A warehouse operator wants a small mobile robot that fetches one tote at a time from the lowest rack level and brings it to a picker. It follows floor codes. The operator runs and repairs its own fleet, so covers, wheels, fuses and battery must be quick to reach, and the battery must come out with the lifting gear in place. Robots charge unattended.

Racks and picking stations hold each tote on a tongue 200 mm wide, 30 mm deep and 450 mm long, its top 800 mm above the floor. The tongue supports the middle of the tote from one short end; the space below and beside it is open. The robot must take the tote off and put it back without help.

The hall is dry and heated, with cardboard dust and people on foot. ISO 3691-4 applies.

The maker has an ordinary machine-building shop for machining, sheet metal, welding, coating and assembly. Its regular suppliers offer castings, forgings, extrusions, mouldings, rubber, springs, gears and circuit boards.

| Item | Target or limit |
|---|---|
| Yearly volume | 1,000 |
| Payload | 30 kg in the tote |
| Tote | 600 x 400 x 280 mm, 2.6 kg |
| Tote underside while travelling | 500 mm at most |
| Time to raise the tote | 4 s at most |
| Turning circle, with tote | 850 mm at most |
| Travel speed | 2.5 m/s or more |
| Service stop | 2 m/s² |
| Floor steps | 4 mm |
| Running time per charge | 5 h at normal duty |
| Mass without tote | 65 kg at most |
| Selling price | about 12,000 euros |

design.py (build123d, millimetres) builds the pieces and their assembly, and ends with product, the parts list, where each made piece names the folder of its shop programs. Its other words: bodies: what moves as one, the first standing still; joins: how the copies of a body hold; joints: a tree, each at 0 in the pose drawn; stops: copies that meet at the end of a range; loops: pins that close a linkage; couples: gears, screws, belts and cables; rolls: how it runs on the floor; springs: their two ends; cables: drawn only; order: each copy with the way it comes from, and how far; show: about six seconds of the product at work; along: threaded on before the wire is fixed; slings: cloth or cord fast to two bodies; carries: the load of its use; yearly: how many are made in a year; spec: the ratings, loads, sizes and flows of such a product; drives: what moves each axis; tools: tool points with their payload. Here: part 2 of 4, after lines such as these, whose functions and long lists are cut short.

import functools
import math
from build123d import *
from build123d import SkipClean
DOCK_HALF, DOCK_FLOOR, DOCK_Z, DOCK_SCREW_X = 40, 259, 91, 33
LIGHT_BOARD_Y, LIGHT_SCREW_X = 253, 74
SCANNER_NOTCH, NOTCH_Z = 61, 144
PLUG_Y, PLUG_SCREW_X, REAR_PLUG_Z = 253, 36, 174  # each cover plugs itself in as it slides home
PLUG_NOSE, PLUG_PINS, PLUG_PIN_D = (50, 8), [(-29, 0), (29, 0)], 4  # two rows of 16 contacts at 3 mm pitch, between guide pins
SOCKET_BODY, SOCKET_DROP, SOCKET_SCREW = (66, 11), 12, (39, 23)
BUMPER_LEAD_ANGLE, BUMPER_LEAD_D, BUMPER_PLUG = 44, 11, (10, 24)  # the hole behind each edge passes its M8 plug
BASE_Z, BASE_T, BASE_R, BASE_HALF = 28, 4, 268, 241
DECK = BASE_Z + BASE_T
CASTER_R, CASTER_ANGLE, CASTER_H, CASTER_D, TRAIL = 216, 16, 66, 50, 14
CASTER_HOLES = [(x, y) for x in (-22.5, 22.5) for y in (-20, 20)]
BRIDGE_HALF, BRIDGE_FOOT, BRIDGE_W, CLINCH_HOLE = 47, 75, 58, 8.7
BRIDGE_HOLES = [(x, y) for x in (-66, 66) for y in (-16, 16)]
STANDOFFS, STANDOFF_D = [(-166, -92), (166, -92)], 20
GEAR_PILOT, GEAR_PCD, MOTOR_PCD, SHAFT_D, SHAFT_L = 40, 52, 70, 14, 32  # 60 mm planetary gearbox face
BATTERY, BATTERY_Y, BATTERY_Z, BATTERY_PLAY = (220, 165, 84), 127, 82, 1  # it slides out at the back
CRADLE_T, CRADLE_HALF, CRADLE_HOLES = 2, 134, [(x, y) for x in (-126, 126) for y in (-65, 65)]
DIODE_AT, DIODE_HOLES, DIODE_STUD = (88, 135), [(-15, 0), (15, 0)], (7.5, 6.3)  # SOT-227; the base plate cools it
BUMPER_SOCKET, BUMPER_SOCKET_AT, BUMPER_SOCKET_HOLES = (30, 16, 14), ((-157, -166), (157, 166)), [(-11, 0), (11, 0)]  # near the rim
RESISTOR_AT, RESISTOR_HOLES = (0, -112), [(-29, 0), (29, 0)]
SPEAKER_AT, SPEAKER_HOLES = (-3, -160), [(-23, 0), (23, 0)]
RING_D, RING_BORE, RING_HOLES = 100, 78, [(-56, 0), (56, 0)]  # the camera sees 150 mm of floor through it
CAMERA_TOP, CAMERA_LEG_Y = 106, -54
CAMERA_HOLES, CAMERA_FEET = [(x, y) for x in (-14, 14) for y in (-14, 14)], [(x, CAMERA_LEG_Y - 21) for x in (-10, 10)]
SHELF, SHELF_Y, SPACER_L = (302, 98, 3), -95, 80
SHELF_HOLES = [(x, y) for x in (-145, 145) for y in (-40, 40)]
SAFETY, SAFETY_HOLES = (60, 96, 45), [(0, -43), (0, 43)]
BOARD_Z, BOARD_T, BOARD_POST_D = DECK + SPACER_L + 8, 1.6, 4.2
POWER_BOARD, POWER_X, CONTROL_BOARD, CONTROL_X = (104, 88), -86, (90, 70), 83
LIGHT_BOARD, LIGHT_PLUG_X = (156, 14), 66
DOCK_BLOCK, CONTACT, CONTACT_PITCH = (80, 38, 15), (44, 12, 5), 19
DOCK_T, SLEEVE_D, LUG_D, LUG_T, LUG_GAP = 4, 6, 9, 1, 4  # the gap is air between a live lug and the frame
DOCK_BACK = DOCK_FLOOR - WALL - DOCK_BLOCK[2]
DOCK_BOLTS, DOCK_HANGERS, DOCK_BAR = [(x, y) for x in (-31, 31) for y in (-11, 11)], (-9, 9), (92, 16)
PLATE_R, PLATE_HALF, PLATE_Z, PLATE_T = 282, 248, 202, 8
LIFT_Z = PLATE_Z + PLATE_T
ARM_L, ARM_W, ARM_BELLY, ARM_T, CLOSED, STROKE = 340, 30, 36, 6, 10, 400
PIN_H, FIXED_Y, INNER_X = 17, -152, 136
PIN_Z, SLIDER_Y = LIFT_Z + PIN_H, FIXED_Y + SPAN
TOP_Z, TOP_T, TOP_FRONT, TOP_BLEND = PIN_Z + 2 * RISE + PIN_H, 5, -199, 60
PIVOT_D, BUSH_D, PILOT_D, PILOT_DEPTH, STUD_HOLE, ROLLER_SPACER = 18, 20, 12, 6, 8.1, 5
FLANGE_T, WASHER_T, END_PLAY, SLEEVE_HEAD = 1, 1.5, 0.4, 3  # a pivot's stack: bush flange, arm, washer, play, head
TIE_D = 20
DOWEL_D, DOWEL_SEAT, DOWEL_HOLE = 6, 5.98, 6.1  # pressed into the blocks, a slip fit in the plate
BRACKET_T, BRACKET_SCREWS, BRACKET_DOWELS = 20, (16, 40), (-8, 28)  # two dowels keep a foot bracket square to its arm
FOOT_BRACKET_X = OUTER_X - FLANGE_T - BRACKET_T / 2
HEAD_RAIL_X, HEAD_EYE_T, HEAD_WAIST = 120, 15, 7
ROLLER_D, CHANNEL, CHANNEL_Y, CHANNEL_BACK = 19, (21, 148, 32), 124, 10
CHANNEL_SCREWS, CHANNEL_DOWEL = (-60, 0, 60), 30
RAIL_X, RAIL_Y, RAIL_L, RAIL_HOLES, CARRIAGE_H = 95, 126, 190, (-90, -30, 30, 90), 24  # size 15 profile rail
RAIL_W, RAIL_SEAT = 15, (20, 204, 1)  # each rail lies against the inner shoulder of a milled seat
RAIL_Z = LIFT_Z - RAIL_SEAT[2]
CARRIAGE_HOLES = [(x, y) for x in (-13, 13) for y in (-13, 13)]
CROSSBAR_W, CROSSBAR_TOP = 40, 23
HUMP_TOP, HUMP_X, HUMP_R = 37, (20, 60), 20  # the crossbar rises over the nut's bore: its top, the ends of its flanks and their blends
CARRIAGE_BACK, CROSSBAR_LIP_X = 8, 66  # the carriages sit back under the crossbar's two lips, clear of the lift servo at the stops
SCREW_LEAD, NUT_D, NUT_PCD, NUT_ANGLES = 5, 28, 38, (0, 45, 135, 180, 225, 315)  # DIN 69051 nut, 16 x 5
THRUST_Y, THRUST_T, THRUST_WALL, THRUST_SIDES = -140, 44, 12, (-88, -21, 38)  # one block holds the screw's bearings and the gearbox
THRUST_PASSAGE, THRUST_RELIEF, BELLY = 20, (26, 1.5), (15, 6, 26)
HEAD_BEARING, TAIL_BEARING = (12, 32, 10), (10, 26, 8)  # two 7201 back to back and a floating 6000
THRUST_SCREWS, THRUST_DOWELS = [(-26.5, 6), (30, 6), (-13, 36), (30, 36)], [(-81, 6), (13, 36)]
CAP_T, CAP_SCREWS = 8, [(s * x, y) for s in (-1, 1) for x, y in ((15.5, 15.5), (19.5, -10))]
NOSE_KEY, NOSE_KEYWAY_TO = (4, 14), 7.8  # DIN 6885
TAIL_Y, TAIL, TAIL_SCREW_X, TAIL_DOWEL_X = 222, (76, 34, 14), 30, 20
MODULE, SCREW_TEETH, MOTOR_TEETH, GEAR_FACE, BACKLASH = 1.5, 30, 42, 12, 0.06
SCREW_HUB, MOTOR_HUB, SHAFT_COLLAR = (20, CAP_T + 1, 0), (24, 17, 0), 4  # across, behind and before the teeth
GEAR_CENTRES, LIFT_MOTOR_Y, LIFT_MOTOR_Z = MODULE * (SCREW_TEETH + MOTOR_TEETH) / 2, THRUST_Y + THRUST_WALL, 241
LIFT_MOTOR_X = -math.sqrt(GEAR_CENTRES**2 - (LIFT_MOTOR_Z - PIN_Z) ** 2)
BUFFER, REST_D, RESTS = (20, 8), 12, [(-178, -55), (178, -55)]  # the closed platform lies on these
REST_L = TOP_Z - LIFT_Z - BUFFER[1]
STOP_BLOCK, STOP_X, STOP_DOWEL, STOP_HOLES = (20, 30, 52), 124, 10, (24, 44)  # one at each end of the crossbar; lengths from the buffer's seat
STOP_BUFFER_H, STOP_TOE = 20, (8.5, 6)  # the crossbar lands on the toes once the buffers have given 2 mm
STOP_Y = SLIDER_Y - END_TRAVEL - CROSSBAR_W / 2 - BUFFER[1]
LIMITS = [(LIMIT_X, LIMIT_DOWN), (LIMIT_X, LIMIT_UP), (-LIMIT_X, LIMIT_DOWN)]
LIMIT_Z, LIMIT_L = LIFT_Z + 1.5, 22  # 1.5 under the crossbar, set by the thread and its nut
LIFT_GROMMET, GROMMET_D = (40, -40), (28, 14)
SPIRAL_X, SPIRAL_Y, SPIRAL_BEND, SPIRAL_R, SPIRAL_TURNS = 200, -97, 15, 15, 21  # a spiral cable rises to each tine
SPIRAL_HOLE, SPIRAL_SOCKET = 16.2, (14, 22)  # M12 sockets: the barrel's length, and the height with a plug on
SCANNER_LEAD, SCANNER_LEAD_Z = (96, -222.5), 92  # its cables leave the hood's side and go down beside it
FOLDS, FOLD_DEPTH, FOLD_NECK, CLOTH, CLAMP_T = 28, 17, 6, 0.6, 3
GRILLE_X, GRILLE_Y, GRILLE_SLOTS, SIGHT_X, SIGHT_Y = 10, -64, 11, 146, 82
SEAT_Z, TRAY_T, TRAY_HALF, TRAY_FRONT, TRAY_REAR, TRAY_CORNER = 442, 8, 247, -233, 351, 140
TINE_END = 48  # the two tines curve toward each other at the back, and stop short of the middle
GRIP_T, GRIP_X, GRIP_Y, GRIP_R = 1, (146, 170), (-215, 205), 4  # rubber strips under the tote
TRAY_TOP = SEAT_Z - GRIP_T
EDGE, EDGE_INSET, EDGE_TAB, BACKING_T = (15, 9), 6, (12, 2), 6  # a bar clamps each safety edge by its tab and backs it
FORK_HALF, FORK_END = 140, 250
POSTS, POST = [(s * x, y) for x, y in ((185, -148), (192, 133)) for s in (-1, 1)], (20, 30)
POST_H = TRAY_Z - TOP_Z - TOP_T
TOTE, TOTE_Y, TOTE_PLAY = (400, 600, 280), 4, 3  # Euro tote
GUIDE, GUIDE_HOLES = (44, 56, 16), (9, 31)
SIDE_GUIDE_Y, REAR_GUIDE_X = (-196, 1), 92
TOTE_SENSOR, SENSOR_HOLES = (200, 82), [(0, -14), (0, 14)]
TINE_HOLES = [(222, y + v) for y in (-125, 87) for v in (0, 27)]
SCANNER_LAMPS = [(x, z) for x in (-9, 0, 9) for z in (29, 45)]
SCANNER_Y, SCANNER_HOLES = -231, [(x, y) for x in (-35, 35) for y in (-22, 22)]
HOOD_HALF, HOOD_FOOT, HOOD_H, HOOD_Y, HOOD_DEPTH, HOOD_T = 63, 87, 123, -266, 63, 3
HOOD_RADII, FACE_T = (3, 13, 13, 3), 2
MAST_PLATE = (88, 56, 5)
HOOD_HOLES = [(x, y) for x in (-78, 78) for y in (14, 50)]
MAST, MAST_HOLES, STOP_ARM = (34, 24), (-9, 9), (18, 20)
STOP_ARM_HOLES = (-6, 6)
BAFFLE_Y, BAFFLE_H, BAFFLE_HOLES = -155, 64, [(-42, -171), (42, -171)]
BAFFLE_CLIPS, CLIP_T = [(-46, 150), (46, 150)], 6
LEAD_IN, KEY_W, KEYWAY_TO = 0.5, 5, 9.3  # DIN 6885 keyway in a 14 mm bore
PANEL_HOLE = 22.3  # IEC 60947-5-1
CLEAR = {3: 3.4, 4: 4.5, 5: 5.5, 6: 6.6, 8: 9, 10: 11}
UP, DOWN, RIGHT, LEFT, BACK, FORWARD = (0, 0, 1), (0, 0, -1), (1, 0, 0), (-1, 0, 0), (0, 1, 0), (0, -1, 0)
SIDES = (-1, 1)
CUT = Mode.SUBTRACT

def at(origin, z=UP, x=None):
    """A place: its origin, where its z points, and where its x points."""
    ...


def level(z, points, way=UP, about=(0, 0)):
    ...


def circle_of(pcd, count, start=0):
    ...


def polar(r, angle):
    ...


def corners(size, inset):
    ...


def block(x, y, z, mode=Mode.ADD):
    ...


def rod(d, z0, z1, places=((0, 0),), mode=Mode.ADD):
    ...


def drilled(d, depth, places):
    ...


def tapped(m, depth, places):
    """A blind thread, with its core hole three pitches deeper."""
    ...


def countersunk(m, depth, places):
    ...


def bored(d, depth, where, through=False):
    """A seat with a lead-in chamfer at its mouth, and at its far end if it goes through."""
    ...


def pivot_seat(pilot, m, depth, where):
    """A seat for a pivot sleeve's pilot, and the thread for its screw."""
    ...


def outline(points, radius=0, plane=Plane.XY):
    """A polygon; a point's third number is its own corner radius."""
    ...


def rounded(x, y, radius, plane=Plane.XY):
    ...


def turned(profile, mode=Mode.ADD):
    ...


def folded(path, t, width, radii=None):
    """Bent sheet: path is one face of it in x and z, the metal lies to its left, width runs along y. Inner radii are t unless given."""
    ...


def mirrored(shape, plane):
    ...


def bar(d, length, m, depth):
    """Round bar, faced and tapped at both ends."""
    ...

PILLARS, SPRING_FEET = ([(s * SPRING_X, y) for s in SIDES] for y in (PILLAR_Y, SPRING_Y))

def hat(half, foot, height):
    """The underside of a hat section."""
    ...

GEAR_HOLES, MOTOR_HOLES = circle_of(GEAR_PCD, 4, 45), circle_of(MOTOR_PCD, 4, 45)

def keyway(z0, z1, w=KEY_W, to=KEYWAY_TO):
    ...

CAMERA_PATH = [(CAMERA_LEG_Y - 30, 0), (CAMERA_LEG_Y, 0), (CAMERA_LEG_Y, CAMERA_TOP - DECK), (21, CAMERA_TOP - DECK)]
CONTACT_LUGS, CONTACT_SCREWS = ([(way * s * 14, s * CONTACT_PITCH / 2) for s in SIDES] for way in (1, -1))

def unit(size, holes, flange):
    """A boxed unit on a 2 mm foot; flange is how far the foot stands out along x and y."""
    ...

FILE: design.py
def make_charge_diode():
    with BuildPart() as part:
        unit((38, 25, 9), DIODE_HOLES, (8, 0))
        rod(7, 9, 14, [(sx * DIODE_STUD[0], sy * DIODE_STUD[1]) for sx in SIDES for sy in SIDES])
    return part.part


def make_bumper_socket():
    with BuildPart() as part:
        unit(BUMPER_SOCKET, BUMPER_SOCKET_HOLES, (8, 0))
        drilled(8, 8, [at((0, 0, BUMPER_SOCKET[2]))])
    return part.part


def make_bumper_plug():
    r, length = BUMPER_PLUG[0] / 2, BUMPER_PLUG[1]
    with BuildPart() as part:
        turned([(0, -6), (3.5, -6), (4, -5.5), (4, 0), (r, 0), (r, length / 2), (3, length), (0, length)])
    return part.part


def make_brake_resistor():
    with BuildPart() as part:
        unit((68, 30, 16), RESISTOR_HOLES, (10, 0))
    return part.part


def make_safety_controller():
    with BuildPart() as part:
        unit((*SAFETY[:2], SAFETY[2] - 6), SAFETY_HOLES, (0, 10))
        for x in (-20, 0, 20):
            block((x - 6, x + 6), (-35, 35), (SAFETY[2] - 6, SAFETY[2]))
    return part.part


def make_cover_plug():
    w, h = PLUG_NOSE
    with BuildPart() as part:
        extrude(rounded((-PLUG_SCREW_X - 4, PLUG_SCREW_X + 4), (-5, 5), 2), 2)
        extrude(rounded((-w / 2, w / 2), (-h / 2, h / 2), 1), 14)
        chamfer(part.edges().group_by(Axis.Z)[-1], 0.5)
        rod(PLUG_PIN_D, 2, 19, PLUG_PINS)
        chamfer(part.edges().group_by(Axis.Z)[-1], 1.5)
        drilled(3.2, 2, level(2, [(s * PLUG_SCREW_X, 0) for s in SIDES]))
    return part.part


def make_cover_socket():
    (x, z), (w, h), (nose_w, nose_h) = SOCKET_SCREW, SOCKET_BODY, PLUG_NOSE
    with BuildPart() as part:
        extrude(rounded((-w / 2, w / 2), (-h / 2, h / 2), 2, Plane.XY.offset(8)), z - 1)
        block((2 - w / 2, w / 2 - 2), (-SOCKET_DROP, -h / 2), (z - 6, z + 6))
        block((-x - 5, x + 5), (-SOCKET_DROP, 2 - SOCKET_DROP), (z - 6, z + 6))
        extrude(rounded((-nose_w / 2 - 0.2, nose_w / 2 + 0.2), (-nose_h / 2 - 0.2, nose_h / 2 + 0.2), 1.2), 14.5, mode=CUT)
        rod(PLUG_PIN_D + 0.4, 0, 20, PLUG_PINS, CUT)
        drilled(CLEAR[4], 2, [at((s * x, 2 - SOCKET_DROP, z), BACK) for s in SIDES])
    return part.part


def make_speaker():
    with BuildPart() as part:
        unit((56, 36, 22), SPEAKER_HOLES, (10, 0))
        turned([(0, 17), (15, 22), (0, 22)], CUT)
    return part.part


def make_antenna():
    with BuildPart() as part:
        extrude(rounded((-25, 25), (-7, 7), 2), 2)
    return part.part


def make_ring_light():
    with BuildPart() as part:
        with BuildSketch():
            SlotCenterToCenter(2 * RING_HOLES[1][0], 12)
        extrude(amount=2)
        rod(RING_D, -BASE_T, 2)
        rod(RING_BORE, 2 - BASE_T, 2, mode=CUT)
        drilled(CLEAR[4], 2, level(2, RING_HOLES))
    return part.part


def make_code_camera():
    with BuildPart() as part:
        extrude(rounded((-20, 20), (-20, 20), 3), -32)
        turned([(0, -32), (11, -32), (11, -48), (8, -48), (0, -45)])
        drilled(3, 6, level(0, CAMERA_HOLES))
    return part.part


def make_camera_bracket():
    with BuildPart() as part:
        folded(CAMERA_PATH, 3, 40)
        drilled(CLEAR[4], 3, level(3, [(y, x) for x, y in CAMERA_FEET]))
        drilled(CLEAR[3], 3, level(CAMERA_TOP - DECK + 3, CAMERA_HOLES))
    return part.part


BOARD_POSTS = [(cx + x, y) for size, cx in ((POWER_BOARD, POWER_X), (CONTROL_BOARD, CONTROL_X)) for x, y in corners(size, 4.5)]
SOCKET_FEET = [(s * SOCKET_SCREW[0], SOCKET_SCREW[1] - PLUG_Y - SHELF_Y) for s in SIDES]


def make_electronics_tray():
    w, d, t = SHELF
    (left, tip), (right, _) = sorted(SOCKET_FEET)
    tongue = [(left - 7, -d / 2), (left - 7, tip - 7), (right + 7, tip - 7), (right + 7, -d / 2)]
    with BuildPart() as part:
        extrude(outline([(-w / 2, -d / 2), *tongue, (w / 2, -d / 2), (w / 2, d / 2), (-w / 2, d / 2)], 5), t)
        for size, points in ((CLEAR[4], SHELF_HOLES), (BOARD_POST_D, BOARD_POSTS), (4, SAFETY_HOLES + SOCKET_FEET)):
            drilled(size, t, level(t, points))
    return part.part


def make_spacer():
    with BuildPart() as part:
        with BuildSketch():
            RegularPolygon(3.5, 6, major_radius=False)
        extrude(amount=SPACER_L)
        rod(4, -5, 0)
        drilled(4, 10, [at((0, 0, SPACER_L))])
    return part.part


def board(size, holes):
    with BuildPart() as part:
        extrude(rounded((-size[0] / 2, size[0] / 2), (-size[1] / 2, size[1] / 2), 2), BOARD_T)
        drilled(3.2, BOARD_T, level(BOARD_T, holes))
    return part.part


def make_power_board():
    return board(POWER_BOARD, corners(POWER_BOARD, 4.5))


def make_control_board():
    return board(CONTROL_BOARD, corners(CONTROL_BOARD, 4.5))


def make_light_board():
    return board(LIGHT_BOARD, [(s * LIGHT_SCREW_X, 0) for s in SIDES])


DOCK_BAR_Y, DOCK_BAR_Z = DOCK_BACK - DOCK_T - DOCK_BAR[1] / 2, PLATE_Z - DOCK_BAR[1] / 2


def make_charge_bracket():  # a fork, open under the lugs
    (x, y), (w, h), plug, top = CONTACT_LUGS[1], SOCKET_BODY, REAR_PLUG_Z - DOCK_Z, PLATE_Z - 1 - DOCK_Z
    reach, foot = LUG_D / 2 + LUG_GAP, -DOCK_BLOCK[1] / 2
    half = [(x + reach, y + reach), (x + reach, foot), (37, foot), (37, 30), (55, plug - 15), (55, top)]
    with BuildPart() as part:
        extrude(outline(half + [(-u, v) for u, v in half[::-1]], 3), DOCK_T, dir=UP)
        extrude(rounded((-w / 2 - 2, w / 2 + 2), (plug - h / 2 - 2, plug + h / 2 + 2), 3), DOCK_T, mode=CUT)
        drilled(CLEAR[4], DOCK_T, level(DOCK_T, DOCK_BOLTS))
        drilled(CLEAR[5], DOCK_T, level(DOCK_T, [(u, DOCK_BAR_Z - DOCK_Z) for u in DOCK_HANGERS]))
    return part.part


def make_charge_bar():
    half, side = DOCK_BAR[0] / 2, DOCK_BAR[1] / 2
    with BuildPart() as part:
        block((-half, half), (-side, side), (-side, side))
        countersunk(5, 2 * side, level(-side, [(x, y - DOCK_BAR_Y) for x, y in TAIL_SCREWS], DOWN))
        drilled(5, 2 * side, [at((x, side, 0), BACK) for x in DOCK_HANGERS])
        tapped(4, 8, level(-side, [(s * SOCKET_SCREW[0], PLUG_Y - SOCKET_SCREW[1] - DOCK_BAR_Y) for s in SIDES], DOWN))
    return part.part


def make_charge_block():
    w, h, t = DOCK_BLOCK
    with BuildPart() as part:
        extrude(rounded((-w / 2, w / 2), (-h / 2, h / 2), 3), t)
        drilled(4, t, level(t, DOCK_BOLTS + [(s * DOCK_SCREW_X, 0) for s in SIDES]))
        drilled(CLEAR[4], t, level(t, CONTACT_SCREWS))
        drilled(SLEEVE_D + 0.2, t, level(t, CONTACT_LUGS))
    return part.part


def make_charge_contact():
    w, h, t = CONTACT
    with BuildPart() as part:
        extrude(rounded((-w / 2, w / 2), (-h / 2, h / 2), 2), t)
        drilled(4, t, level(t, [(x, 0) for x, _ in CONTACT_LUGS]))
    return part.part


def panel_part(head, hole, depth):
    """A panel switch or socket: its head's profile, and a threaded barrel through the hole."""
    turned([*head, (hole / 2 - 0.1, 0), (hole / 2 - 0.1, -depth), (0, -depth)])


def make_stop_button():
    with BuildPart() as part:
        panel_part([(0, 24), (11, 23.5, 4), (15, 20, 2), (15, 13, 1), (10, 11), (10, 6), (14, 6, 1), (14, 0)], 22.1, 40)
    return part.part


def make_stop_plate():
    with BuildPart() as part:
        extrude(rounded((-27, 27), (-18, 18), 3), 1)
        rod(PANEL_HOLE, 0, 1, mode=CUT)
    return part.part


def push_button(d):
    with BuildPart() as part:
        panel_part([(0, 4), (d / 2 - 1.5, 4, 1), (d / 2 - 1.5, 2), (d / 2 - 0.5, 2), (d / 2 - 0.5, 3), (d / 2 + 1.5, 2.5, 0.5), (d / 2 + 1.5, 0)], d + 0.1, 28)
    return part.part


def make_key_switch():
    with BuildPart() as part:
        panel_part([(0, 4), (9.5, 4, 1), (9.5, 0)], 16.1, 28)
        block((-0.8, 0.8), (-4, 4), (0, 4), CUT)
    return part.part


def make_service_port():
    with BuildPart() as part:
        panel_part([(0, 7), (9.5, 7, 2), (9.5, 0)], 16.1, 22)
    return part.part


def make_network_socket():
    with BuildPart() as part:
        panel_part([(0, 3), (13.5, 3, 1), (13.5, 0)], 22.1, 26)
        block((-6, 6), (-4, 5), (-12, 3), CUT)  # RJ45
        block((-3, 3), (-7, -4), (-12, 3), CUT)
    return part.part


def make_spiral_socket():  # its plug is drawn with it
    with BuildPart() as part:
        panel_part([(0, SPIRAL_SOCKET[1]), (7.5, SPIRAL_SOCKET[1], 2), (7.5, 3), (10, 3), (10, 0)], 16.1, SPIRAL_SOCKET[0])
    return part.part


def panel_nut(d):
    with BuildPart() as part:
        with BuildSketch():
            RegularPolygon(d / 2 + 1.5, 6 if d < 20 else 12, major_radius=False)
            Circle(d / 2, mode=CUT)
        extrude(amount=3)
    return part.part


# ---- Lift
def deck_outline(inset, z, front=None):
    """The outline of the lift's plates and bellows: a circle with flat sides, and above the lower plate a flat front."""
    with BuildSketch(Plane.XY.offset(z)) as sketch:
        Circle(PLATE_R - inset)
        Rectangle(2 * (PLATE_HALF - inset), 700, mode=Mode.INTERSECT)
        if front:
            with Locations((0, front + inset)):
                Rectangle(700, 200, align=(Align.CENTER, Align.MAX), mode=CUT)
            fillet(sketch.vertices().group_by(Axis.Y)[0], TOP_BLEND - inset)
    return sketch.sketch


CLAMP_INSET = 11
CLAMP_HOLES = [(PLATE_HALF - CLAMP_INSET, y) for y in (-90, 0, 90)] + [(x, TOP_FRONT + CLAMP_INSET) for x in (41, 123)]
CLAMP_HOLES += [polar(PLATE_R - CLAMP_INSET, a) for a in (50, 78)]
CLAMP_SCREWS = [(s * x, y) for s in SIDES for x, y in CLAMP_HOLES]
FOOT_SCREWS = [(s * FOOT_BRACKET_X, FIXED_Y + y) for s in SIDES for y in BRACKET_SCREWS]
HEAD_SCREWS = [(s * (HEAD_RAIL_X + HEAD_EYE_T / 2), FIXED_Y + y) for s in SIDES for y in BRACKET_SCREWS]
CHANNEL_HOLES = [(s * (HEAD_RAIL_X + CHANNEL_BACK / 2), CHANNEL_Y + y) for s in SIDES for y in CHANNEL_SCREWS]
HEAD_DOWELS = [(s * (HEAD_RAIL_X + x / 2), y) for s in SIDES for x, y in ((HEAD_EYE_T, FIXED_Y + BRACKET_DOWELS[1]), (CHANNEL_BACK, CHANNEL_Y + CHANNEL_DOWEL))]
FOOT_DOWELS = [(s * FOOT_BRACKET_X, FIXED_Y + y) for s in SIDES for y in BRACKET_DOWELS]
BLOCK_SCREWS, BLOCK_DOWELS = ([(x, THRUST_Y + y) for x, y in points] for points in (THRUST_SCREWS, THRUST_DOWELS))
TAIL_SCREWS, TAIL_DOWELS = ([(s * x, TAIL_Y + TAIL[2] / 2) for s in SIDES] for x in (TAIL_SCREW_X, TAIL_DOWEL_X))
RAIL_SCREWS = [(s * RAIL_X, RAIL_Y + y) for s in SIDES for y in RAIL_HOLES]
RAIL_SEATS = [(sorted((s * (RAIL_X - RAIL_W / 2), s * (RAIL_X - RAIL_W / 2 + RAIL_SEAT[0]))), (RAIL_Y - RAIL_SEAT[1] / 2, RAIL_Y + RAIL_SEAT[1] / 2)) for s in SIDES]
STOP_SCREWS, STOP_DOWELS = ([(s * STOP_X, STOP_Y - y) for s in SIDES for y in places] for places in (STOP_HOLES, [STOP_DOWEL]))
SPIRAL_FEET, SPIRAL_HEADS = ([(s * SPIRAL_X, SPIRAL_Y + way * SPIRAL_BEND) for s in SIDES] for way in (1, -1))
TEETH_Y = THRUST_Y - SCREW_HUB[1]

def make_lower_plate():
    with BuildPart() as part:
        extrude(deck_outline(0, 0), PLATE_T)
        top = lambda points, about=(0, 0): level(PLATE_T, points, about=about)
        drilled(72, PLATE_T, top([(0, SCANNER_Y)]))
        extrude(rounded((-33, 33), (36, TAIL_Y - 2), 4), PLATE_T, mode=CUT)  # under the nut
        extrude(rounded((-19, 19), (TEETH_Y - GEAR_FACE - 3, THRUST_Y + BELLY[2] + 2), 3), PLATE_T, mode=CUT)  # under the gears and bearings
        extrude(rounded((LIFT_MOTOR_X - 16, LIFT_MOTOR_X + 16), (TEETH_Y - GEAR_FACE - 2, TEETH_Y + 2), 3), PLATE_T, mode=CUT)
        for s in SIDES:
            extrude(rounded(sorted((s * 140, s * 212)), (-35, 95), 15), PLATE_T, mode=CUT)
        for seat in RAIL_SEATS:
            extrude(rounded(*seat, 6.5, Plane.XY.offset(PLATE_T)), -RAIL_SEAT[2], mode=CUT)
        for d, points in ((4, RAIL_SCREWS + BAFFLE_HOLES), (8, LIMITS), (DOWEL_HOLE, FOOT_DOWELS + BLOCK_DOWELS + TAIL_DOWELS + STOP_DOWELS), (CLEAR[6], FOOT_SCREWS + BLOCK_SCREWS + STOP_SCREWS + RESTS), (CLEAR[5], TAIL_SCREWS), (CLEAR[3], CLAMP_SCREWS)):
            drilled(d, PLATE_T, top(points))
        drilled(GROMMET_D[0], PLATE_T, top([LIFT_GROMMET]))
        drilled(SPIRAL_HOLE, PLATE_T, top(SPIRAL_FEET))
        extrude(rounded((SCANNER_LEAD[0] - 9, SCANNER_LEAD[0] + 9), (SCANNER_LEAD[1] - 9, SCANNER_LEAD[1] + 16), 4), PLATE_T, mode=CUT)
        drilled(CLEAR[5], PLATE_T, top(SCANNER_HOLES, (0, SCANNER_Y)))
        drilled(5, PLATE_T, top(HOOD_HOLES, (0, HOOD_Y)) + top(CRADLE_HOLES, (0, BATTERY_Y)))
        countersunk(8, PLATE_T, top(STANDOFFS + PILLARS))
    return part.part


def make_top_plate():
    with BuildPart() as part:
        extrude(deck_outline(0, 0, TOP_FRONT), TOP_T)
        with BuildSketch():
            with Locations((GRILLE_X, GRILLE_Y)), GridLocations(9, 0, GRILLE_SLOTS - 1, 1):
                SlotOverall(90, 4.5, rotation=90)
            with Locations(*[(s * SIGHT_X, SIGHT_Y) for s in SIDES]):
                SlotOverall(124, 5, rotation=90)
        extrude(amount=TOP_T, mode=CUT)
        drilled(CLEAR[8], TOP_T, level(TOP_T, POSTS))
        drilled(CLEAR[3], TOP_T, level(TOP_T, CLAMP_SCREWS))
        drilled(SPIRAL_HOLE, TOP_T, level(TOP_T, SPIRAL_HEADS))
        drilled(CLEAR[6], TOP_T, level(TOP_T, HEAD_SCREWS))
        drilled(DOWEL_HOLE, TOP_T, level(TOP_T, HEAD_DOWELS))
        countersunk(5, TOP_T, level(TOP_T, CHANNEL_HOLES))
    return part.part


def make_bellows():
    height = TOP_Z - LIFT_Z
    step = (height - 2 * FOLD_NECK) / (2 * FOLDS)
    folds = [(2 + FOLD_DEPTH * (1 - k % 2), FOLD_NECK + k * step) for k in range(2 * FOLDS + 1)]
    neck = 2 + FOLD_DEPTH
    outside = [(3, 0), (3, CLOTH), (neck, CLOTH), *folds, (neck, height - CLOTH), (3, height - CLOTH), (3, height)]
    inside = [(neck + CLOTH, 0), (neck + CLOTH, FOLD_NECK - 1), *[(inset + 5, z) for inset, z in folds], (neck + CLOTH, height - FOLD_NECK + 1), (neck + CLOTH, height)]
    creases = [crease(inset, z) for inset, z in outside + inside[::-1] + outside[:1]]
    with BuildPart() as part:
        add(Solid(Shell([pleat(p, q) for a, b in zip(creases, creases[1:]) for p, q in zip(a, b)])).fix(), clean=False)
        drilled(CLEAR[3], 1, level(1, CLAMP_SCREWS) + level(height, CLAMP_SCREWS))
    return part.part


def crease(inset, z):
    """One crease of the bellows: on each side a blend, a corner and a flat; the round back; the flat front."""
    r, half = PLATE_R - inset, PLATE_HALF - inset
    side, blend_y = math.sqrt(r**2 - half**2), TOP_FRONT + TOP_BLEND
    blend_x = math.sqrt((PLATE_R - TOP_BLEND) ** 2 - blend_y**2)
    turn = math.degrees(math.atan2(blend_y, blend_x))
    blend = lambda angle: Vector(blend_x, blend_y) + Vector(polar(TOP_BLEND - inset, angle))
    right = [[blend(-90), blend(turn / 2 - 45), blend(turn)], [blend(turn), Vector(polar(r, turn + 4)), Vector(half, -side)], [Vector(half, -side), Vector(half, side)]]
    left = [[Vector(-p.X, p.Y) for p in run[::-1]] for run in right[::-1]]
    runs = [*right, [right[-1][-1], Vector(0, r), left[0][0]], *left, [left[-1][-1], right[0][0]]]
    return [(Edge.make_line if len(run) == 2 else Edge.make_three_point_arc)(*(p + Vector(0, 0, z) for p in run)) for run in runs]


def pleat(a, b):
    if a.geom_type == GeomType.LINE:
        return Face(Wire.make_polygon([a @ 0, a @ 1, b @ 1, b @ 0]))
    return Face.make_surface_from_curves(a, b)


def make_bellows_clamp():
    with BuildPart() as part:
        extrude(deck_outline(3, 0, TOP_FRONT), CLAMP_T)
        extrude(deck_outline(FOLD_DEPTH + 1.5, 0, TOP_FRONT), CLAMP_T, mode=CUT)
        block((1, 300), (-300, 300), (0, CLAMP_T), Mode.INTERSECT)
        drilled(3, CLAMP_T, level(CLAMP_T, CLAMP_HOLES))
    return part.part


def scissor_arm(holes):
    end, belly = ARM_W / 2, ARM_BELLY / 2
    with BuildPart() as part:
        with BuildSketch():
            with BuildLine():
                ThreePointArc((0, end), (-end, 0), (0, -end))
                ThreePointArc((ARM_L, -end), (ARM_L + end, 0), (ARM_L, end))
                for s in SIDES:
                    Polyline((0, s * end), (ARM_L / 2 - belly, s * belly), (ARM_L / 2 + belly, s * belly), (ARM_L, s * end))
            make_face()
        extrude(amount=ARM_T, dir=UP)
        for k, d in enumerate(holes):
            bored(d, ARM_T, at((k * ARM_L / 2, 0, ARM_T)), through=True)
    return part.part


def make_foot_arm():
    return scissor_arm((BUSH_D, BUSH_D, BUSH_D))


def make_inner_arm():
    return scissor_arm((BUSH_D, PILOT_D, PILOT_D))


def make_head_arm():
    return scissor_arm((BUSH_D, BUSH_D, STUD_HOLE))


def make_tie_bar():
    return bar(TIE_D, 2 * INNER_X, 8, 20)


def flanged_bush(bore, outside, length, flange_d, flange_t):
    with BuildPart() as part:
        turned([(bore / 2, -flange_t), (flange_d / 2, -flange_t), (flange_d / 2, 0), (outside / 2, 0), (outside / 2, length - flange_t), (bore / 2, length - flange_t)])
    return part.part


def make_pivot_bracket():
    with BuildPart() as part:
        extrude(outline([(-15, 0), (48, 0), (48, 20, 3), (10, PIN_H + 15, 14), (-15, PIN_H + 15, 14)]), BRACKET_T / 2, both=True)
        for s in SIDES:  # a seat in each face, so that it serves left and right
            pivot_seat(PILOT_D, 8, BRACKET_T, at((0, PIN_H, s * BRACKET_T / 2), (0, 0, s)))
        tapped(6, 12, [at((x, 0, 0), FORWARD) for x in BRACKET_SCREWS])
        drilled(DOWEL_SEAT, 10, [at((x, 0, 0), FORWARD) for x in BRACKET_DOWELS])
    return part.part


CHANNEL_FROM, CHANNEL_TO = (CHANNEL_Y + s * CHANNEL[1] / 2 for s in SIDES)
TRACK = (-ROLLER_D / 2 - PIN_H - 0.2, ROLLER_D / 2 - PIN_H)


def make_left_head_rail():  # the top pivot's eye and the roller's channel in one piece
    w, _, h = CHANNEL
    eye = [(FIXED_Y + 48, -HEAD_WAIST, 6.5), (FIXED_Y + 48, -20, 3), (FIXED_Y + 10, -h, 14), (FIXED_Y - 15, -h, 14), (FIXED_Y - 15, 0)]
    with BuildPart() as part:
        extrude(outline([*eye, (CHANNEL_TO, 0), (CHANNEL_TO, -h), (CHANNEL_FROM, -h), (CHANNEL_FROM, -HEAD_WAIST, 6.5)]), w, dir=UP)
        block((FIXED_Y - 15, CHANNEL_FROM), (-h, 0), (HEAD_EYE_T, w), CUT)
        block((CHANNEL_FROM - 10, CHANNEL_TO), TRACK, (CHANNEL_BACK, w), CUT)
        pivot_seat(PILOT_D, 8, HEAD_EYE_T, at((FIXED_Y, -PIN_H, HEAD_EYE_T)))
        top = lambda points: [at((y, 0, x - HEAD_RAIL_X), BACK) for x, y in points if x > 0]
        tapped(6, 12, top(HEAD_SCREWS))
        tapped(5, 9, top(CHANNEL_HOLES))
        drilled(DOWEL_SEAT, 12, top(HEAD_DOWELS))
    return part.part


def make_right_head_rail():
    return mirrored(make_left_head_rail(), Plane.XY)


def make_roller_stud():
    with BuildPart() as part:
        turned([(0, -12), (6.5, -12), (6.5, -11), (5, -11), (5, -1.9), (6.5, -1.9), (6.5, 0), (4, 0), (4, 20), (0, 20)])
    return part.part


def make_roller():
    with BuildPart() as part:
        turned([(6.6, -12), (ROLLER_D / 2, -12, 0.5), (ROLLER_D / 2, -1, 0.5), (6.6, -1), (6.6, -2), (5.02, -2), (5.02, -10.9), (6.6, -10.9)])
    return part.part


def make_rail():
    half = [(7.5, 0), (7.5, 5), (5.5, 6.5), (5.5, 8.5), (7.5, 10), (7.5, 12.5)]
    with BuildPart() as part:
        extrude(outline(half + [(-x, z) for x, z in half[::-1]], plane=Plane.XZ), RAIL_L / 2, both=True)
        drilled(CLEAR[4], 12.5, level(12.5, [(0, y) for y in RAIL_HOLES]))
        drilled(7.5, 5.3, level(12.5, [(0, y) for y in RAIL_HOLES]))
    return part.part


def make_carriage():
    half = [(7.55, 0), (7.55, 5.03), (5.55, 6.53), (5.55, 8.47), (7.55, 9.97), (7.55, 12.55)]
    with BuildPart() as part:
        block((-17, 17), (-20, 20), (4.5, CARRIAGE_H))
        block((-16.5, 16.5), (-28, 28), (4.5, CARRIAGE_H - 1))
        extrude(outline(half + [(-x, z) for x, z in half[::-1]], plane=Plane.XZ), 30, both=True, mode=CUT)
        drilled(4, 6, level(CARRIAGE_H, CARRIAGE_HOLES))
    return part.part


NUT_HOLES = [polar(NUT_PCD / 2, a) for a in NUT_ANGLES]


def make_crossbar():
    end, seat = INNER_X - FLANGE_T, RAIL_Z + CARRIAGE_H - PIN_Z
    half = [(25, -23, 4), (33, -14, 6), (RAIL_X - 23, -14, 2), (RAIL_X - 23, seat, 5.5), (RAIL_X + 23, seat, 5.5), (RAIL_X + 23, -14, 2), (end, -14), (end, CROSSBAR_TOP)]
    half += [(HUMP_X[1], CROSSBAR_TOP, HUMP_R), (HUMP_X[0], HUMP_TOP, HUMP_R)]
    with BuildPart() as part:
        extrude(outline(half + [(-x, *rest) for x, *rest in half[::-1]], plane=Plane.XY.offset(-CROSSBAR_W / 2)), CROSSBAR_W + CARRIAGE_BACK)
        block((-CROSSBAR_LIP_X, CROSSBAR_LIP_X), (-CROSSBAR_TOP, HUMP_TOP), (CROSSBAR_W / 2, CROSSBAR_W / 2 + CARRIAGE_BACK), CUT)
        bored(NUT_D, CROSSBAR_W, at((0, 0, CROSSBAR_W / 2)))
        tapped(5, 12, level(CROSSBAR_W / 2, NUT_HOLES))
        drilled(CLEAR[4], CROSSBAR_TOP - seat + 1, [at((s * RAIL_X + x, CROSSBAR_TOP, CARRIAGE_BACK + z), BACK) for s in SIDES for x, z in CARRIAGE_HOLES])
        for s in SIDES:
            pivot_seat(PILOT_D, 8, 23, at((s * end, 0, 0), (s, 0, 0)))
    return part.part


SCREW_SHOULDER = THRUST_Y + 2 * HEAD_BEARING[2]
LOCKNUT_Y = TEETH_Y - GEAR_FACE
SCREW_NOSE, KEY_Z = LOCKNUT_Y - 9 - SCREW_SHOULDER, (THRUST_Y + LOCKNUT_Y) / 2 - SCREW_SHOULDER


def nose_key(mode, tight=0):
    w, length = NOSE_KEY
    with BuildSketch(Plane((-3.5, 0, KEY_Z), x_dir=UP, z_dir=LEFT)) as sketch:
        SlotOverall(length, w - tight)
    extrude(sketch.sketch, w, mode=mode)


def make_parallel_key():
    with BuildPart() as part:
        nose_key(Mode.ADD)
    return part.part


def make_ball_screw():  # its ball track is left out
    tail = TAIL_Y + 2 - SCREW_SHOULDER
    with BuildPart() as part:
        turned([(0, SCREW_NOSE), (5.3, SCREW_NOSE), (6, SCREW_NOSE + 0.7), (6, 0), (8, 0), (8, tail - 1), (7, tail), (5, tail), (5, tail + 8), (4.8, tail + 8), (4.8, tail + 9.1), (5, tail + 9.1), (5, tail + 11), (0, tail + 11)])
        nose_key(CUT, 0.02)  # P9
    return part.part


def make_ball_nut():
    with BuildPart() as part:
        rod(48, 0, 10)
        block((-30, 30), (-20, 20), (0, 10), Mode.INTERSECT)
        rod(NUT_D - 0.03, -32, 0)
        rod(16.1, -32, 10, mode=CUT)
        drilled(CLEAR[5], 10, level(10, NUT_HOLES))
    return part.part


MOTOR_AXIS = (LIFT_MOTOR_X, LIFT_MOTOR_Z - PIN_Z)
# The room for the gearbox leaves metal round the cap's lower screw.
GEARBOX_ROOM = [(THRUST_SIDES[0] - 12, -PIN_H - 12), (THRUST_SIDES[1] - 4.5, -PIN_H - 12), (THRUST_SIDES[1] - 4.5, -6), (THRUST_SIDES[1], 2, 8.5), (THRUST_SIDES[1], MOTOR_AXIS[1] + 44), (THRUST_SIDES[0] - 12, MOTOR_AXIS[1] + 44)]


def make_thrust_block():
    (left, step, right), (half, drop, length) = THRUST_SIDES, BELLY
    seat, top = 2 * HEAD_BEARING[2], MOTOR_AXIS[1] + 32
    belly = [(-half, -PIN_H, 5.5), (8 - half, -PIN_H - drop, 5), (half - 8, -PIN_H - drop, 5), (half, -PIN_H, 5.5)]
    with BuildPart() as part:
        extrude(outline([(left, -PIN_H), *belly, (right, -PIN_H), (right, 22, 8), (step + 14, 22, 8), (step - 3, top, 5), (left, top, 8)]), THRUST_T, dir=DOWN)
        extrude(outline(GEARBOX_ROOM, plane=Plane.XY.offset(-THRUST_WALL)), THRUST_T, dir=DOWN, mode=CUT)
        block((step, right), (-PIN_H - drop, -PIN_H), (-THRUST_T, -length), CUT)
        drilled(THRUST_PASSAGE, THRUST_T, [at((0, 0, 0))])
        drilled(THRUST_RELIEF[0], seat + THRUST_RELIEF[1], [at((0, 0, 0))])
        bored(HEAD_BEARING[1], seat, at((0, 0, 0)))
        bored(GEAR_PILOT, THRUST_WALL, at((*MOTOR_AXIS, 0)), through=True)
        countersunk(5, THRUST_WALL, level(0, GEAR_HOLES, about=MOTOR_AXIS))
        tapped(5, 14, level(0, CAP_SCREWS))
        tapped(6, 14, [at((x, -PIN_H, -y), FORWARD) for x, y in THRUST_SCREWS])
        drilled(DOWEL_SEAT, 10, [at((x, -PIN_H, -y), FORWARD) for x, y in THRUST_DOWELS])
    return part.part


def make_bearing_cap():
    half = [(27, 0.5 - PIN_H, 3), (27, 0, 20), (22, 23, 6)]
    with BuildPart() as part:
        with BuildSketch():
            add(outline(half + [(-x, *rest) for x, *rest in half[::-1]]))
            Circle(20)
            Circle(THRUST_RELIEF[0] / 2, mode=CUT)
        extrude(amount=CAP_T)
        countersunk(5, CAP_T, level(CAP_T, CAP_SCREWS))
    return part.part


def make_locknut():
    with BuildPart() as part:
        turned([(6, 0), (10.5, 0), (10.5, 4), (9, 4), (9, 7.6), (6, 7.6)])
        with Locations((0, 0, 2)), PolarLocations(10.5, 4):
            Box(3, 3, 4, mode=CUT)
    return part.part


def make_tail_block():
    w, h, t = TAIL
    with BuildPart() as part:
        extrude(outline([(-w / 2, -PIN_H), (w / 2, -PIN_H), (w / 2, h - PIN_H, 10), (-w / 2, h - PIN_H, 10)]), -t)
        bored(TAIL_BEARING[1], t, at((0, 0, 0), DOWN) * Pos(0, 0, t))
        tapped(5, 13, [at((s * TAIL_SCREW_X, -PIN_H, -t / 2), FORWARD) for s in SIDES])
        drilled(DOWEL_SEAT, 10, [at((s * TAIL_DOWEL_X, -PIN_H, -t / 2), FORWARD) for s in SIDES])
    return part.part


def spur_gear(teeth, hub, bore, key_w, keyway_to):
    """Involute teeth from z = 0, 20 degrees, on a keyed hub."""
    pitch = MODULE * teeth / 2
    base, root, tip = pitch * math.cos(math.radians(20)), pitch - 1.25 * MODULE, pitch + MODULE
    involute = lambda r: math.degrees(math.tan(a := math.acos(min(1, base / r))) - a)
    half = lambda r: 90 / teeth - math.degrees(BACKLASH / 2 / pitch) + involute(pitch) - involute(r)
    form = pitch - 0.85 * MODULE
    flank = lambda middle, s: [polar(r, middle + s * half(r)) for r in (form, pitch, tip)]
    with BuildPart() as part:
        with BuildSketch():
            with BuildLine():
                for middle in (360 * k / teeth for k in range(teeth)):
                    rising, falling = flank(middle, -1), flank(middle, 1)
                    ThreePointArc(*rising)
                    ThreePointArc(rising[2], polar(tip, middle), falling[2])
                    ThreePointArc(*falling[::-1])
                    ThreePointArc(falling[0], polar(root, middle + 180 / teeth), flank(middle + 360 / teeth, -1)[0])
            make_face()
        extrude(amount=GEAR_FACE)
        d, behind, before = hub
        rod(d, -behind, GEAR_FACE + before)
        bored(bore, behind + GEAR_FACE + before, at((0, 0, -behind), DOWN))
        keyway(-behind, GEAR_FACE + before, key_w, keyway_to)
    return part.part


def make_screw_gear():
    return spur_gear(SCREW_TEETH, SCREW_HUB, HEAD_BEARING[0], NOSE_KEY[0], NOSE_KEYWAY_TO)


def make_motor_gear():
    return spur_gear(MOTOR_TEETH, MOTOR_HUB, SHAFT_D, KEY_W, KEYWAY_TO)


def make_rest_post():
    return bar(REST_D, REST_L, 6, 14)


def make_stop_block():
    (w, h, length), (toe_h, toe_l) = STOP_BLOCK, STOP_TOE
    with BuildPart() as part:
        block((-w / 2, w / 2), (0, h), (-length, toe_l))
        block((-w / 2, w / 2), (toe_h, h), (0, toe_l), CUT)
        tapped(6, 14, [at((0, STOP_BUFFER_H, 0))] + [at((0, 0, -z), FORWARD) for z in STOP_HOLES])
        drilled(DOWEL_SEAT, 10, [at((0, 0, -STOP_DOWEL), FORWARD)])
    return part.part


def make_limit_switch():
    with BuildPart() as part:
        turned([(0, 0), (4, 0), (4, 2 - LIMIT_L), (2.5, -LIMIT_L), (0, -LIMIT_L)])
    return part.part


def make_buffer():
    d, h = BUFFER
    with BuildPart() as part:
        turned([(0, h), (d / 2, h, 1.5), (d / 2, 0), (3, 0), (3, -10), (0, -10)])
    return part.part


def grommet(hole, t, bore):
    r, lip = hole / 2, 0.55 * hole
    with BuildPart() as part:
        turned([(bore / 2, -1.5), (lip, -1.5), (lip, 0), (r, 0), (r, t), (lip, t), (lip, t + 1.5), (bore / 2, t + 1.5)])
    return part.part


# ---- Tray, scanner and tote
GUIDE_X = TOTE[0] / 2 + TOTE_PLAY
FRONT_GUIDE_Y, REAR_GUIDE_Y = (TOTE_Y + s * (TOTE[1] / 2 + TOTE_PLAY) for s in SIDES)
GUIDES = [at((s * GUIDE_X, y, TRAY_TOP), (0, -s, 0), (s, 0, 0)) for s in SIDES for y in SIDE_GUIDE_Y] + [at((s * REAR_GUIDE_X, REAR_GUIDE_Y, TRAY_TOP), RIGHT, BACK) for s in SIDES]
GUIDE_SCREWS = [tuple((guide * Pos(x, 0)).position)[:2] for guide in GUIDES for x in GUIDE_HOLES]
SENSOR_SCREWS = [(s * TOTE_SENSOR[0] + x, TOTE_SENSOR[1] + y) for s in SIDES for x, y in SENSOR_HOLES]
BACKING_INSET = EDGE_INSET + EDGE_TAB[0] / 2
BACKING_HOLES = [(TRAY_HALF - BACKING_INSET, y) for y in (-220, -112, -22, 90, 200)] + [(TINE_END + 14, TRAY_REAR - BACKING_INSET)]
BACKING_HOLES += [(TRAY_HALF - TRAY_CORNER + x, TRAY_REAR - TRAY_CORNER + y) for x, y in [polar(TRAY_CORNER - BACKING_INSET, 50)]]


def make_left_tray_tine():
    left = lambda points: [(x, y) for x, y in points if x > 0]
    with BuildPart() as part:
        extrude(outline([(FORK_HALF, FORK_END, 40), (FORK_HALF, TRAY_FRONT, 20), (TRAY_HALF, TRAY_FRONT, 3), (TRAY_HALF, TRAY_REAR, TRAY_CORNER), (TINE_END, TRAY_REAR, 3), (TINE_END, FORK_END, 20)]), TRAY_T)
        countersunk(8, TRAY_T, level(TRAY_T, left(POSTS)))
        countersunk(4, TRAY_T, level(TRAY_T, left(SENSOR_SCREWS)))
        countersunk(5, TRAY_T, level(0, left(GUIDE_SCREWS), DOWN))
        drilled(4, TRAY_T, level(TRAY_T, BACKING_HOLES))
        drilled(12, TRAY_T, level(TRAY_T, TINE_HOLES))
        drilled(10, TRAY_T, level(TRAY_T, [(TOTE_SENSOR[0] - 22, TOTE_SENSOR[1])]))  # the sensor looks through
    return part.part


def make_right_tray_tine():
    return mirrored(make_left_tray_tine(), Plane.YZ)


def make_grip_strip():
    with BuildPart() as part:
        extrude(rounded((0, GRIP_X[1] - GRIP_X[0]), GRIP_Y, GRIP_R), GRIP_T)
    return part.part


def along_tine(section):
    """Sweeps a section, given from the back of the safety edge outward, along the left tine's rim."""
    x, y = TRAY_HALF - EDGE_INSET, TRAY_REAR - EDGE_INSET
    with BuildLine() as path:
        FilletPolyline((x, TRAY_FRONT), (x, y), (TINE_END, y), radius=TRAY_CORNER - EDGE_INSET)
    sweep(outline(section, plane=Plane((x, TRAY_FRONT, 0), x_dir=RIGHT, z_dir=FORWARD)), path.wire())


def make_left_tray_safety_edge():
    (w, h), (tab, t) = EDGE, EDGE_TAB
    with BuildPart() as part:
        along_tine([(-tab, 0), (w, 0, 4), (w, -h, 4), (0, -h), (0, -t), (-tab, -t)])
        drilled(CLEAR[4], t, level(0, BACKING_HOLES))
    return part.part


def make_right_tray_safety_edge():
    return mirrored(make_left_tray_safety_edge(), Plane.YZ)


def make_edge_backing():
    with BuildPart() as part:
        along_tine([(-EDGE_TAB[0], 0), (0, 0), (0, BACKING_T), (-EDGE_TAB[0], BACKING_T)])
        drilled(CLEAR[4], BACKING_T, level(BACKING_T, BACKING_HOLES))
    return part.part


def make_edge_cap():
    with BuildPart() as part:
        extrude(rounded((-6, 6), (-4.5, 4.5), 2), 4)
        rod(5, 4, 8)
    return part.part


def make_tray_post():
    with BuildPart() as part:
        block((-POST[0] / 2, POST[0] / 2), (-POST[1] / 2, POST[1] / 2), (0, POST_H))
        tapped(8, 18, [at((0, 0, POST_H)), at((0, 0, 0), DOWN)])
    return part.part


def make_tote_guide():
    length, height, t = GUIDE
    with BuildPart() as part:
        extrude(outline([(0, 0), (length, 0), (length, height, 1), (length - 7, height, 1), (0, 19, 3)]), t / 2, both=True)
        for s in SIDES:
            extrude(outline([(4.5, 18), (length - 4, 18), (length - 4, height - 3)], 2.5, Plane.XY.offset(s * t / 2)), 5, dir=(0, 0, -s), mode=CUT)
        tapped(5, 14, [at((x, 0, 0), FORWARD) for x in GUIDE_HOLES])
    return part.part


def make_tote_sensor():
    with BuildPart() as part:
        extrude(rounded((-30, 10), (-20, 20), 2), -20)
        extrude(rounded((-6, 6), (-34, 34), 2, Plane.XY.offset(-20)), -12)
        rod(8, 0, 3, [(-22, 0)])
        drilled(4, 9, level(0, SENSOR_HOLES))
    return part.part


def make_scanner():
    with BuildPart() as part:
        extrude(rounded((-42, 42), (-32, 28), 5), 98)
        block((-17, 17), (-34, -32), (20, 55))
        rod(4, 0, 0.8, [at((x, -34, z), FORWARD) for x, z in SCANNER_LAMPS])
        drilled(5, 10, level(0, SCANNER_HOLES, DOWN))
    return part.part


def make_scanner_window():
    with BuildPart() as part:
        turned([(0, 0), (31, 0), (31, -10), (35, -14), (30, -44), (35.5, -44, 1), (35.5, -58, 5), (0, -58)])
    return part.part


HOOD_PATH = hat(HOOD_HALF - HOOD_T, HOOD_FOOT, HOOD_H - HOOD_T)


def make_scanner_hood():
    with BuildPart() as part:
        folded(HOOD_PATH, HOOD_T, HOOD_DEPTH, HOOD_RADII)
        drilled(CLEAR[5], HOOD_T, level(HOOD_T, HOOD_HOLES, about=(0, -HOOD_DEPTH / 2)))
        drilled(CLEAR[5], HOOD_T, level(HOOD_H, [(x, (MAST[1] - HOOD_DEPTH) / 2) for x in MAST_HOLES]))
        drilled(GROMMET_D[1], HOOD_T, [at((HOOD_HALF, SCANNER_LEAD[1] - HOOD_Y - HOOD_DEPTH / 2, SCANNER_LEAD_Z), RIGHT)])
    return part.part


def make_scanner_face():
    half = [(HOOD_FOOT + 2, 0), (HOOD_FOOT + 2, 8), (HOOD_HALF + 3, 20, 6), (HOOD_HALF + 3, HOOD_H - 11, 4), (HOOD_HALF - 10, HOOD_H + 1, 4)]
    with BuildPart() as part:
        extrude(outline(half + [(-x, *rest) for x, *rest in half[::-1]]), FACE_T)
        extrude(rounded((-18, 18), (20, 55), 3), FACE_T, mode=CUT)
    return part.part


BAFFLE_PATH = [(BAFFLE_Y, -BAFFLE_H), (BAFFLE_Y, 0), (BAFFLE_Y - 26, 0)]


def make_scanner_baffle():
    with BuildPart() as part:
        folded(BAFFLE_PATH, 2, 2 * SCANNER_NOTCH - 2)
        drilled(CLEAR[4], 2, level(0, [(y, x) for x, y in BAFFLE_HOLES]) + [at((BAFFLE_Y, x, z - PLATE_Z), RIGHT) for x, z in BAFFLE_CLIPS])
    return part.part


def make_loom_clip():
    with BuildPart() as part:
        extrude(rounded((-6, 6), (-5, 5), 2), CLIP_T)
        rod(4, 0, CLIP_T, mode=CUT)
    return part.part


MAST_H = SEAT_Z - 2 - STOP_ARM[1] - LIFT_Z - HOOD_H
MAST_Y = HOOD_Y + MAST[1] / 2


def make_mast_plate():
    w, d, t = MAST_PLATE
    with BuildPart() as part:
        extrude(rounded((-w / 2, w / 2), (0, d), 2), t)
        drilled(CLEAR[5], t, level(t, [(x, MAST[1] / 2 - 1) for x in MAST_HOLES]))
    return part.part


def make_mast():
    with BuildPart() as part:
        block((-MAST[0] / 2, MAST[0] / 2), (-MAST[1] / 2, MAST[1] / 2), (0, MAST_H))
        tapped(5, 12, level(0, [(x, 0) for x in MAST_HOLES], DOWN) + level(MAST_H, [(0, y) for y in STOP_ARM_HOLES]))
    return part.part


def make_stop_arm():
    w, h = STOP_ARM
    with BuildPart() as part:
        block((-w / 2, w / 2), (FRONT_GUIDE_Y - GUIDE[0] - MAST_Y, MAST[1] / 2 + 3), (0, h))
        countersunk(5, h, level(h, [(0, y) for y in STOP_ARM_HOLES]))
        countersunk(5, h, level(0, [(0, FRONT_GUIDE_Y - x - MAST_Y) for x in GUIDE_HOLES], DOWN))
    return part.part


def tote_ribs(half, end):
    """The ribs of one wall: two arched bands, uprights, and on an end wall two pads."""
    top = TOTE[2] - 1
    uprights = [(half - 42, 104, half - 46, 212), (half - 46, 210, half - 58, top), (69, 220, 76, top) if end else (74, 42, 74, top)]
    with BuildSketch() as sketch:
        for z, crown in ((246, 11), (211, 13)):
            with BuildLine():
                for drop in (0, 3):
                    ThreePointArc((2 - half, z - drop), (0, z + crown - drop), (half - 2, z - drop))
                for s in SIDES:
                    Line((s * (half - 2), z), (s * (half - 2), z - 3))
            make_face()
        for x0, z0, x1, z1 in uprights:
            Polygon((x0 - 1.5, z0), (x0 + 1.5, z0), (x1 + 1.5, z1), (x1 - 1.5, z1), align=None)
        if end:
            Polygon((92, 253), (127, 253), (132, top), (87, top), align=None)
        mirror(about=Plane.YZ)
    return sketch.sketch

def make_tote():
    hw, hl, h = TOTE[0] / 2, TOTE[1] / 2, TOTE[2]
    set_in, foot = 14, 12
    size = lambda inset, radius, z: rounded((inset - hw, hw - inset), (inset - hl, hl - inset), radius, Plane.XY.offset(z)).face()
    ends = [(Plane((0, s * hl, 0), x_dir=(-s, 0, 0), z_dir=(0, s, 0)), hw, (0,), (-93, -37, 37, 93)) for s in SIDES]
    flanks = [(Plane((s * hw, 0, 0), x_dir=(0, s, 0), z_dir=(s, 0, 0)), hl, (-146, 0, 146), (-200, -125, -45, 45, 125, 200)) for s in SIDES]
    walls = ends + flanks
    strips = lambda spots, w, z, depth: [rounded((x - w / 2, x + w / 2), z, 0, wall[0].offset(-depth)).face() for wall in walls for x in spots(wall)]
    with BuildPart() as part:
        # Double bottom with its corner posts, bays and moulded lines
        loft([size(3, 21, foot), size(0, 24, foot + 3), size(0, 24, 102), size(set_in - 2, 12, 112)], ruled=True)
        for plane, half, *_ in walls:
            bay = lambda depth, grow: rounded((58 - half - grow, half - 58 + grow), (52 - grow, 140), 8 + grow, plane.offset(-depth))
            loft([bay(-1, 12), bay(set_in + 1, 0)], ruled=True, mode=CUT)
        extrude([face for z in (19, 26, 33, 89, 96) for face in (size(-1, 25, z) - size(1, 23, z)).faces()], 2, dir=UP, mode=CUT)
        extrude(strips(lambda wall: wall[3], 6, (46, 56), 0), 1 - set_in, mode=CUT)
        extrude(strips(lambda wall: (30 - wall[1], wall[1] - 30), 6, (105, 113), 0), 4 - set_in, mode=CUT)
        # Walls, rim and ribs
        extrude(size(set_in, 8, 0), h)
        extrude(size(0, 6, h - 3), 3)
        extrude([face for plane, half, *_ in walls for face in (plane * tote_ribs(half, half == hw)).faces()], -set_in - 1)
        extrude(strips(lambda wall: wall[2], 12, (114, h - 1), set_in - 3), -4)
        extrude(strips(lambda wall: (0,), 140, (217, 222), 0), -3)  # the grips' lips
        with Locations(*[Pos(x, y, 191) * Rot(0, 0, math.copysign(45, x * y)) for x, y in corners(TOTE, 11)]):
            Box(25, 4, 174)
        # Inside: divider grooves and stacking ledges
        extrude(size(set_in + 3, 5, 4), h, mode=CUT)
        extrude(strips(lambda wall: wall[2], 5, (118, h + 1), set_in), -4, mode=CUT)
        drilled(6, set_in + 3, [Location(plane) * Pos(x, 242) for plane, _, ribs, _ in walls for x in ribs])
        extrude(strips(lambda wall: (85 - wall[1], wall[1] - 85), 100, (h - 16, h - 13), set_in + 2), -6)
    return part.part


# ---- Fasteners
def hex_socket(af, z, depth):
    extrude(outline(circle_of(af / math.cos(math.pi / 6), 6), plane=Plane.XY.offset(z)), -depth, mode=CUT)


@functools.cache
def screw(standard, m, length):
    r, socket = m / 2, {3: 2.5, 4: 3, 5: 4, 6: 5, 8: 6, 10: 8}.get(m, 2)
    tip = [(0, -length), (r - 0.12 * m, -length), (r, 0.12 * m - length)]
    with BuildPart() as part:
        if standard == "ISO4762":
            head = {3: 2.75, 4: 3.5, 5: 4.25, 6: 5, 8: 6.5, 10: 8}[m]
            turned([*tip, (r, 0), (head, 0), (head, 0.9 * m), (0.9 * head, m), (0, m)])
            hex_socket(socket, m, 0.55 * m)
        elif standard == "ISO7380":
            head = {3: 2.85, 4: 3.8, 5: 4.75, 6: 5.25, 8: 7}[m]
            turned([*tip, (r, 0), (head, 0), (head, 0.08 * m), (0.75 * head, 0.37 * m), (0.44 * head, 0.55 * m), (0, 0.55 * m)])
            hex_socket(0.75 * socket, 0.55 * m, 0.35 * m)
        elif standard == "ISO10642":
            turned([*tip, (r, -0.62 * m), (1.12 * m, 0), (0, 0)])
            hex_socket(0.8 * socket, 0, 0.44 * m)
        else:
            turned([(0, -length), (0.3, -length), (r, 2.3 - length), (r, 0), (2.75, 0), (2.75, 1.4), (1.8, 2.4), (0, 2.4)])
            hex_socket(1.6, 2.4, 1.3)
    return part.part


def make_washer_screw():
    with BuildPart() as part:
        with Locations((0, 0, 1)):
            add(screw("ISO4762", 5, 12))
        rod(10, 0, 1)
    return part.part


def nut(m, af, height, collar=0):
    with BuildPart() as part:
        extrude(outline(circle_of(af / math.cos(math.pi / 6), 6)), height)
        if collar:
            rod(af - 1, height, height + collar)
        rod(m, 0, height + collar, mode=CUT)
    return part.part


def make_flange_nut():
    with BuildPart() as part:
        add(nut(8, 13, 8))
        turned([(4, 0), (9, 0), (9, 1.2), (6, 2.5), (4, 2.5)])
    return part.part


def circlip(bore, outside, t):
    with BuildPart() as part:
        rod(outside, 0, t)
        rod(bore, 0, t, mode=CUT)
        block((0, outside), (-bore / 12, bore / 12), (0, t), CUT)
    return part.part


def make_clinch_nut():
    with BuildPart() as part:
        turned([(3, -0.9), (CLINCH_HOLE / 2, -0.9), (CLINCH_HOLE / 2, 0), (5.5, 0), (5.5, 4), (3, 4)])
    return part.part


def dowel(d, length):
    with BuildPart() as part:
        rod(d, 0, length)
        chamfer(part.edges().filter_by(GeomType.CIRCLE), d / 10)
    return part.part


# ---- Where each copy goes, in the order of assembly
PLACES, BODIES, JOINS, SCREWS = {}, {"chassis": []}, [], {}
PATCH = "locking patch"


def place(piece, where, body="chassis"):
    PLACES.setdefault(piece, []).append(where)
    copy = f"{piece}-{len(PLACES[piece])}"
    BODIES.setdefault(body, []).append(copy)
    return copy


def last(piece):
    return f"{piece}-{len(PLACES[piece])}"


def axis_of(where):
    return tuple(round(v, 5) + 0.0 for v in where.z_axis.direction)


def fit(piece, places, body="chassis", way=None, travel=80, join=None):
    """Steps that bring copies in along way, or else each along its own z. join: (the piece that holds it, how)."""
    steps = {}
    for where in places if isinstance(places, list) else [places]:
        copy = place(piece, where, body)
        steps.setdefault(way or axis_of(where), []).append(copy)
        if join:
            JOINS.append([copy, last(join[0]), join[1]])
    return [{"put": copies, "from": direction, "travel": travel} for direction, copies in steps.items()]


def fit_unit(parts, way, travel=80):
    """One step for the parts of a bought unit: (piece, place, body)."""
    return [{"put": [place(*part) for part in parts], "from": way, "travel": travel}]


def fasten(standard, m, length, places, body="chassis", lock="thread lock"):
    """Screws are locked; those that touch plastics or carry current have a dry locking patch."""
    name = {"ISO4762": "Cap screw", "ISO7380": "Button screw", "ISO10642": "Countersunk screw", "TAPPING": "Tapping screw"}[standard]
    size = f"{'M' * (standard != 'TAPPING')}{m}x{length}"
    piece = f"{name} {size}" + f", {lock}" * (standard != "TAPPING")
    SCREWS[piece] = f"{standard} {size}"
    return fit(piece, places, body, travel=length + 3)


def group(name, steps, way, travel=200):
    return [{"group": name, "steps": steps}, {"put": [f"@{name}"], "from": way, "travel": travel}]


def on(where, points, z=0, flip=False):
    return [where * at((x, y, z), DOWN if flip else UP) for x, y in points]


def bearing(name, where, inner, outer, way, travel=60):
    return fit_unit([(f"{name} inner ring", where, inner), (f"{name} outer ring", where, outer)], way, travel)


def side_name(s):
    return "left" if s > 0 else "right"


def caster_steps(end, where):
    swivel = Pos(where.position)
    steps = fit("Caster bridge", where * Pos(0, 0, DECK))
    steps += fit("Clinch nut", on(where, CASTER_HOLES, CASTER_H + 3) + on(where, BRIDGE_HOLES, DECK + 3), travel=10, join=("Caster bridge", "press"))
    wheels = swivel * at((0, TRAIL, CASTER_D / 2), RIGHT)
    steps += fit_unit([("Caster plate", where, "chassis"), ("Caster fork", swivel, f"{end} caster fork"), ("Caster wheels", wheels, f"{end} caster wheels")], DOWN)
    steps += fasten("ISO7380", 6, 12, on(where, CASTER_HOLES, CASTER_H - 3, True))
    return group(f"{end} caster", steps, UP) + fasten("ISO7380", 6, 12, on(where, BRIDGE_HOLES, BASE_Z, True))
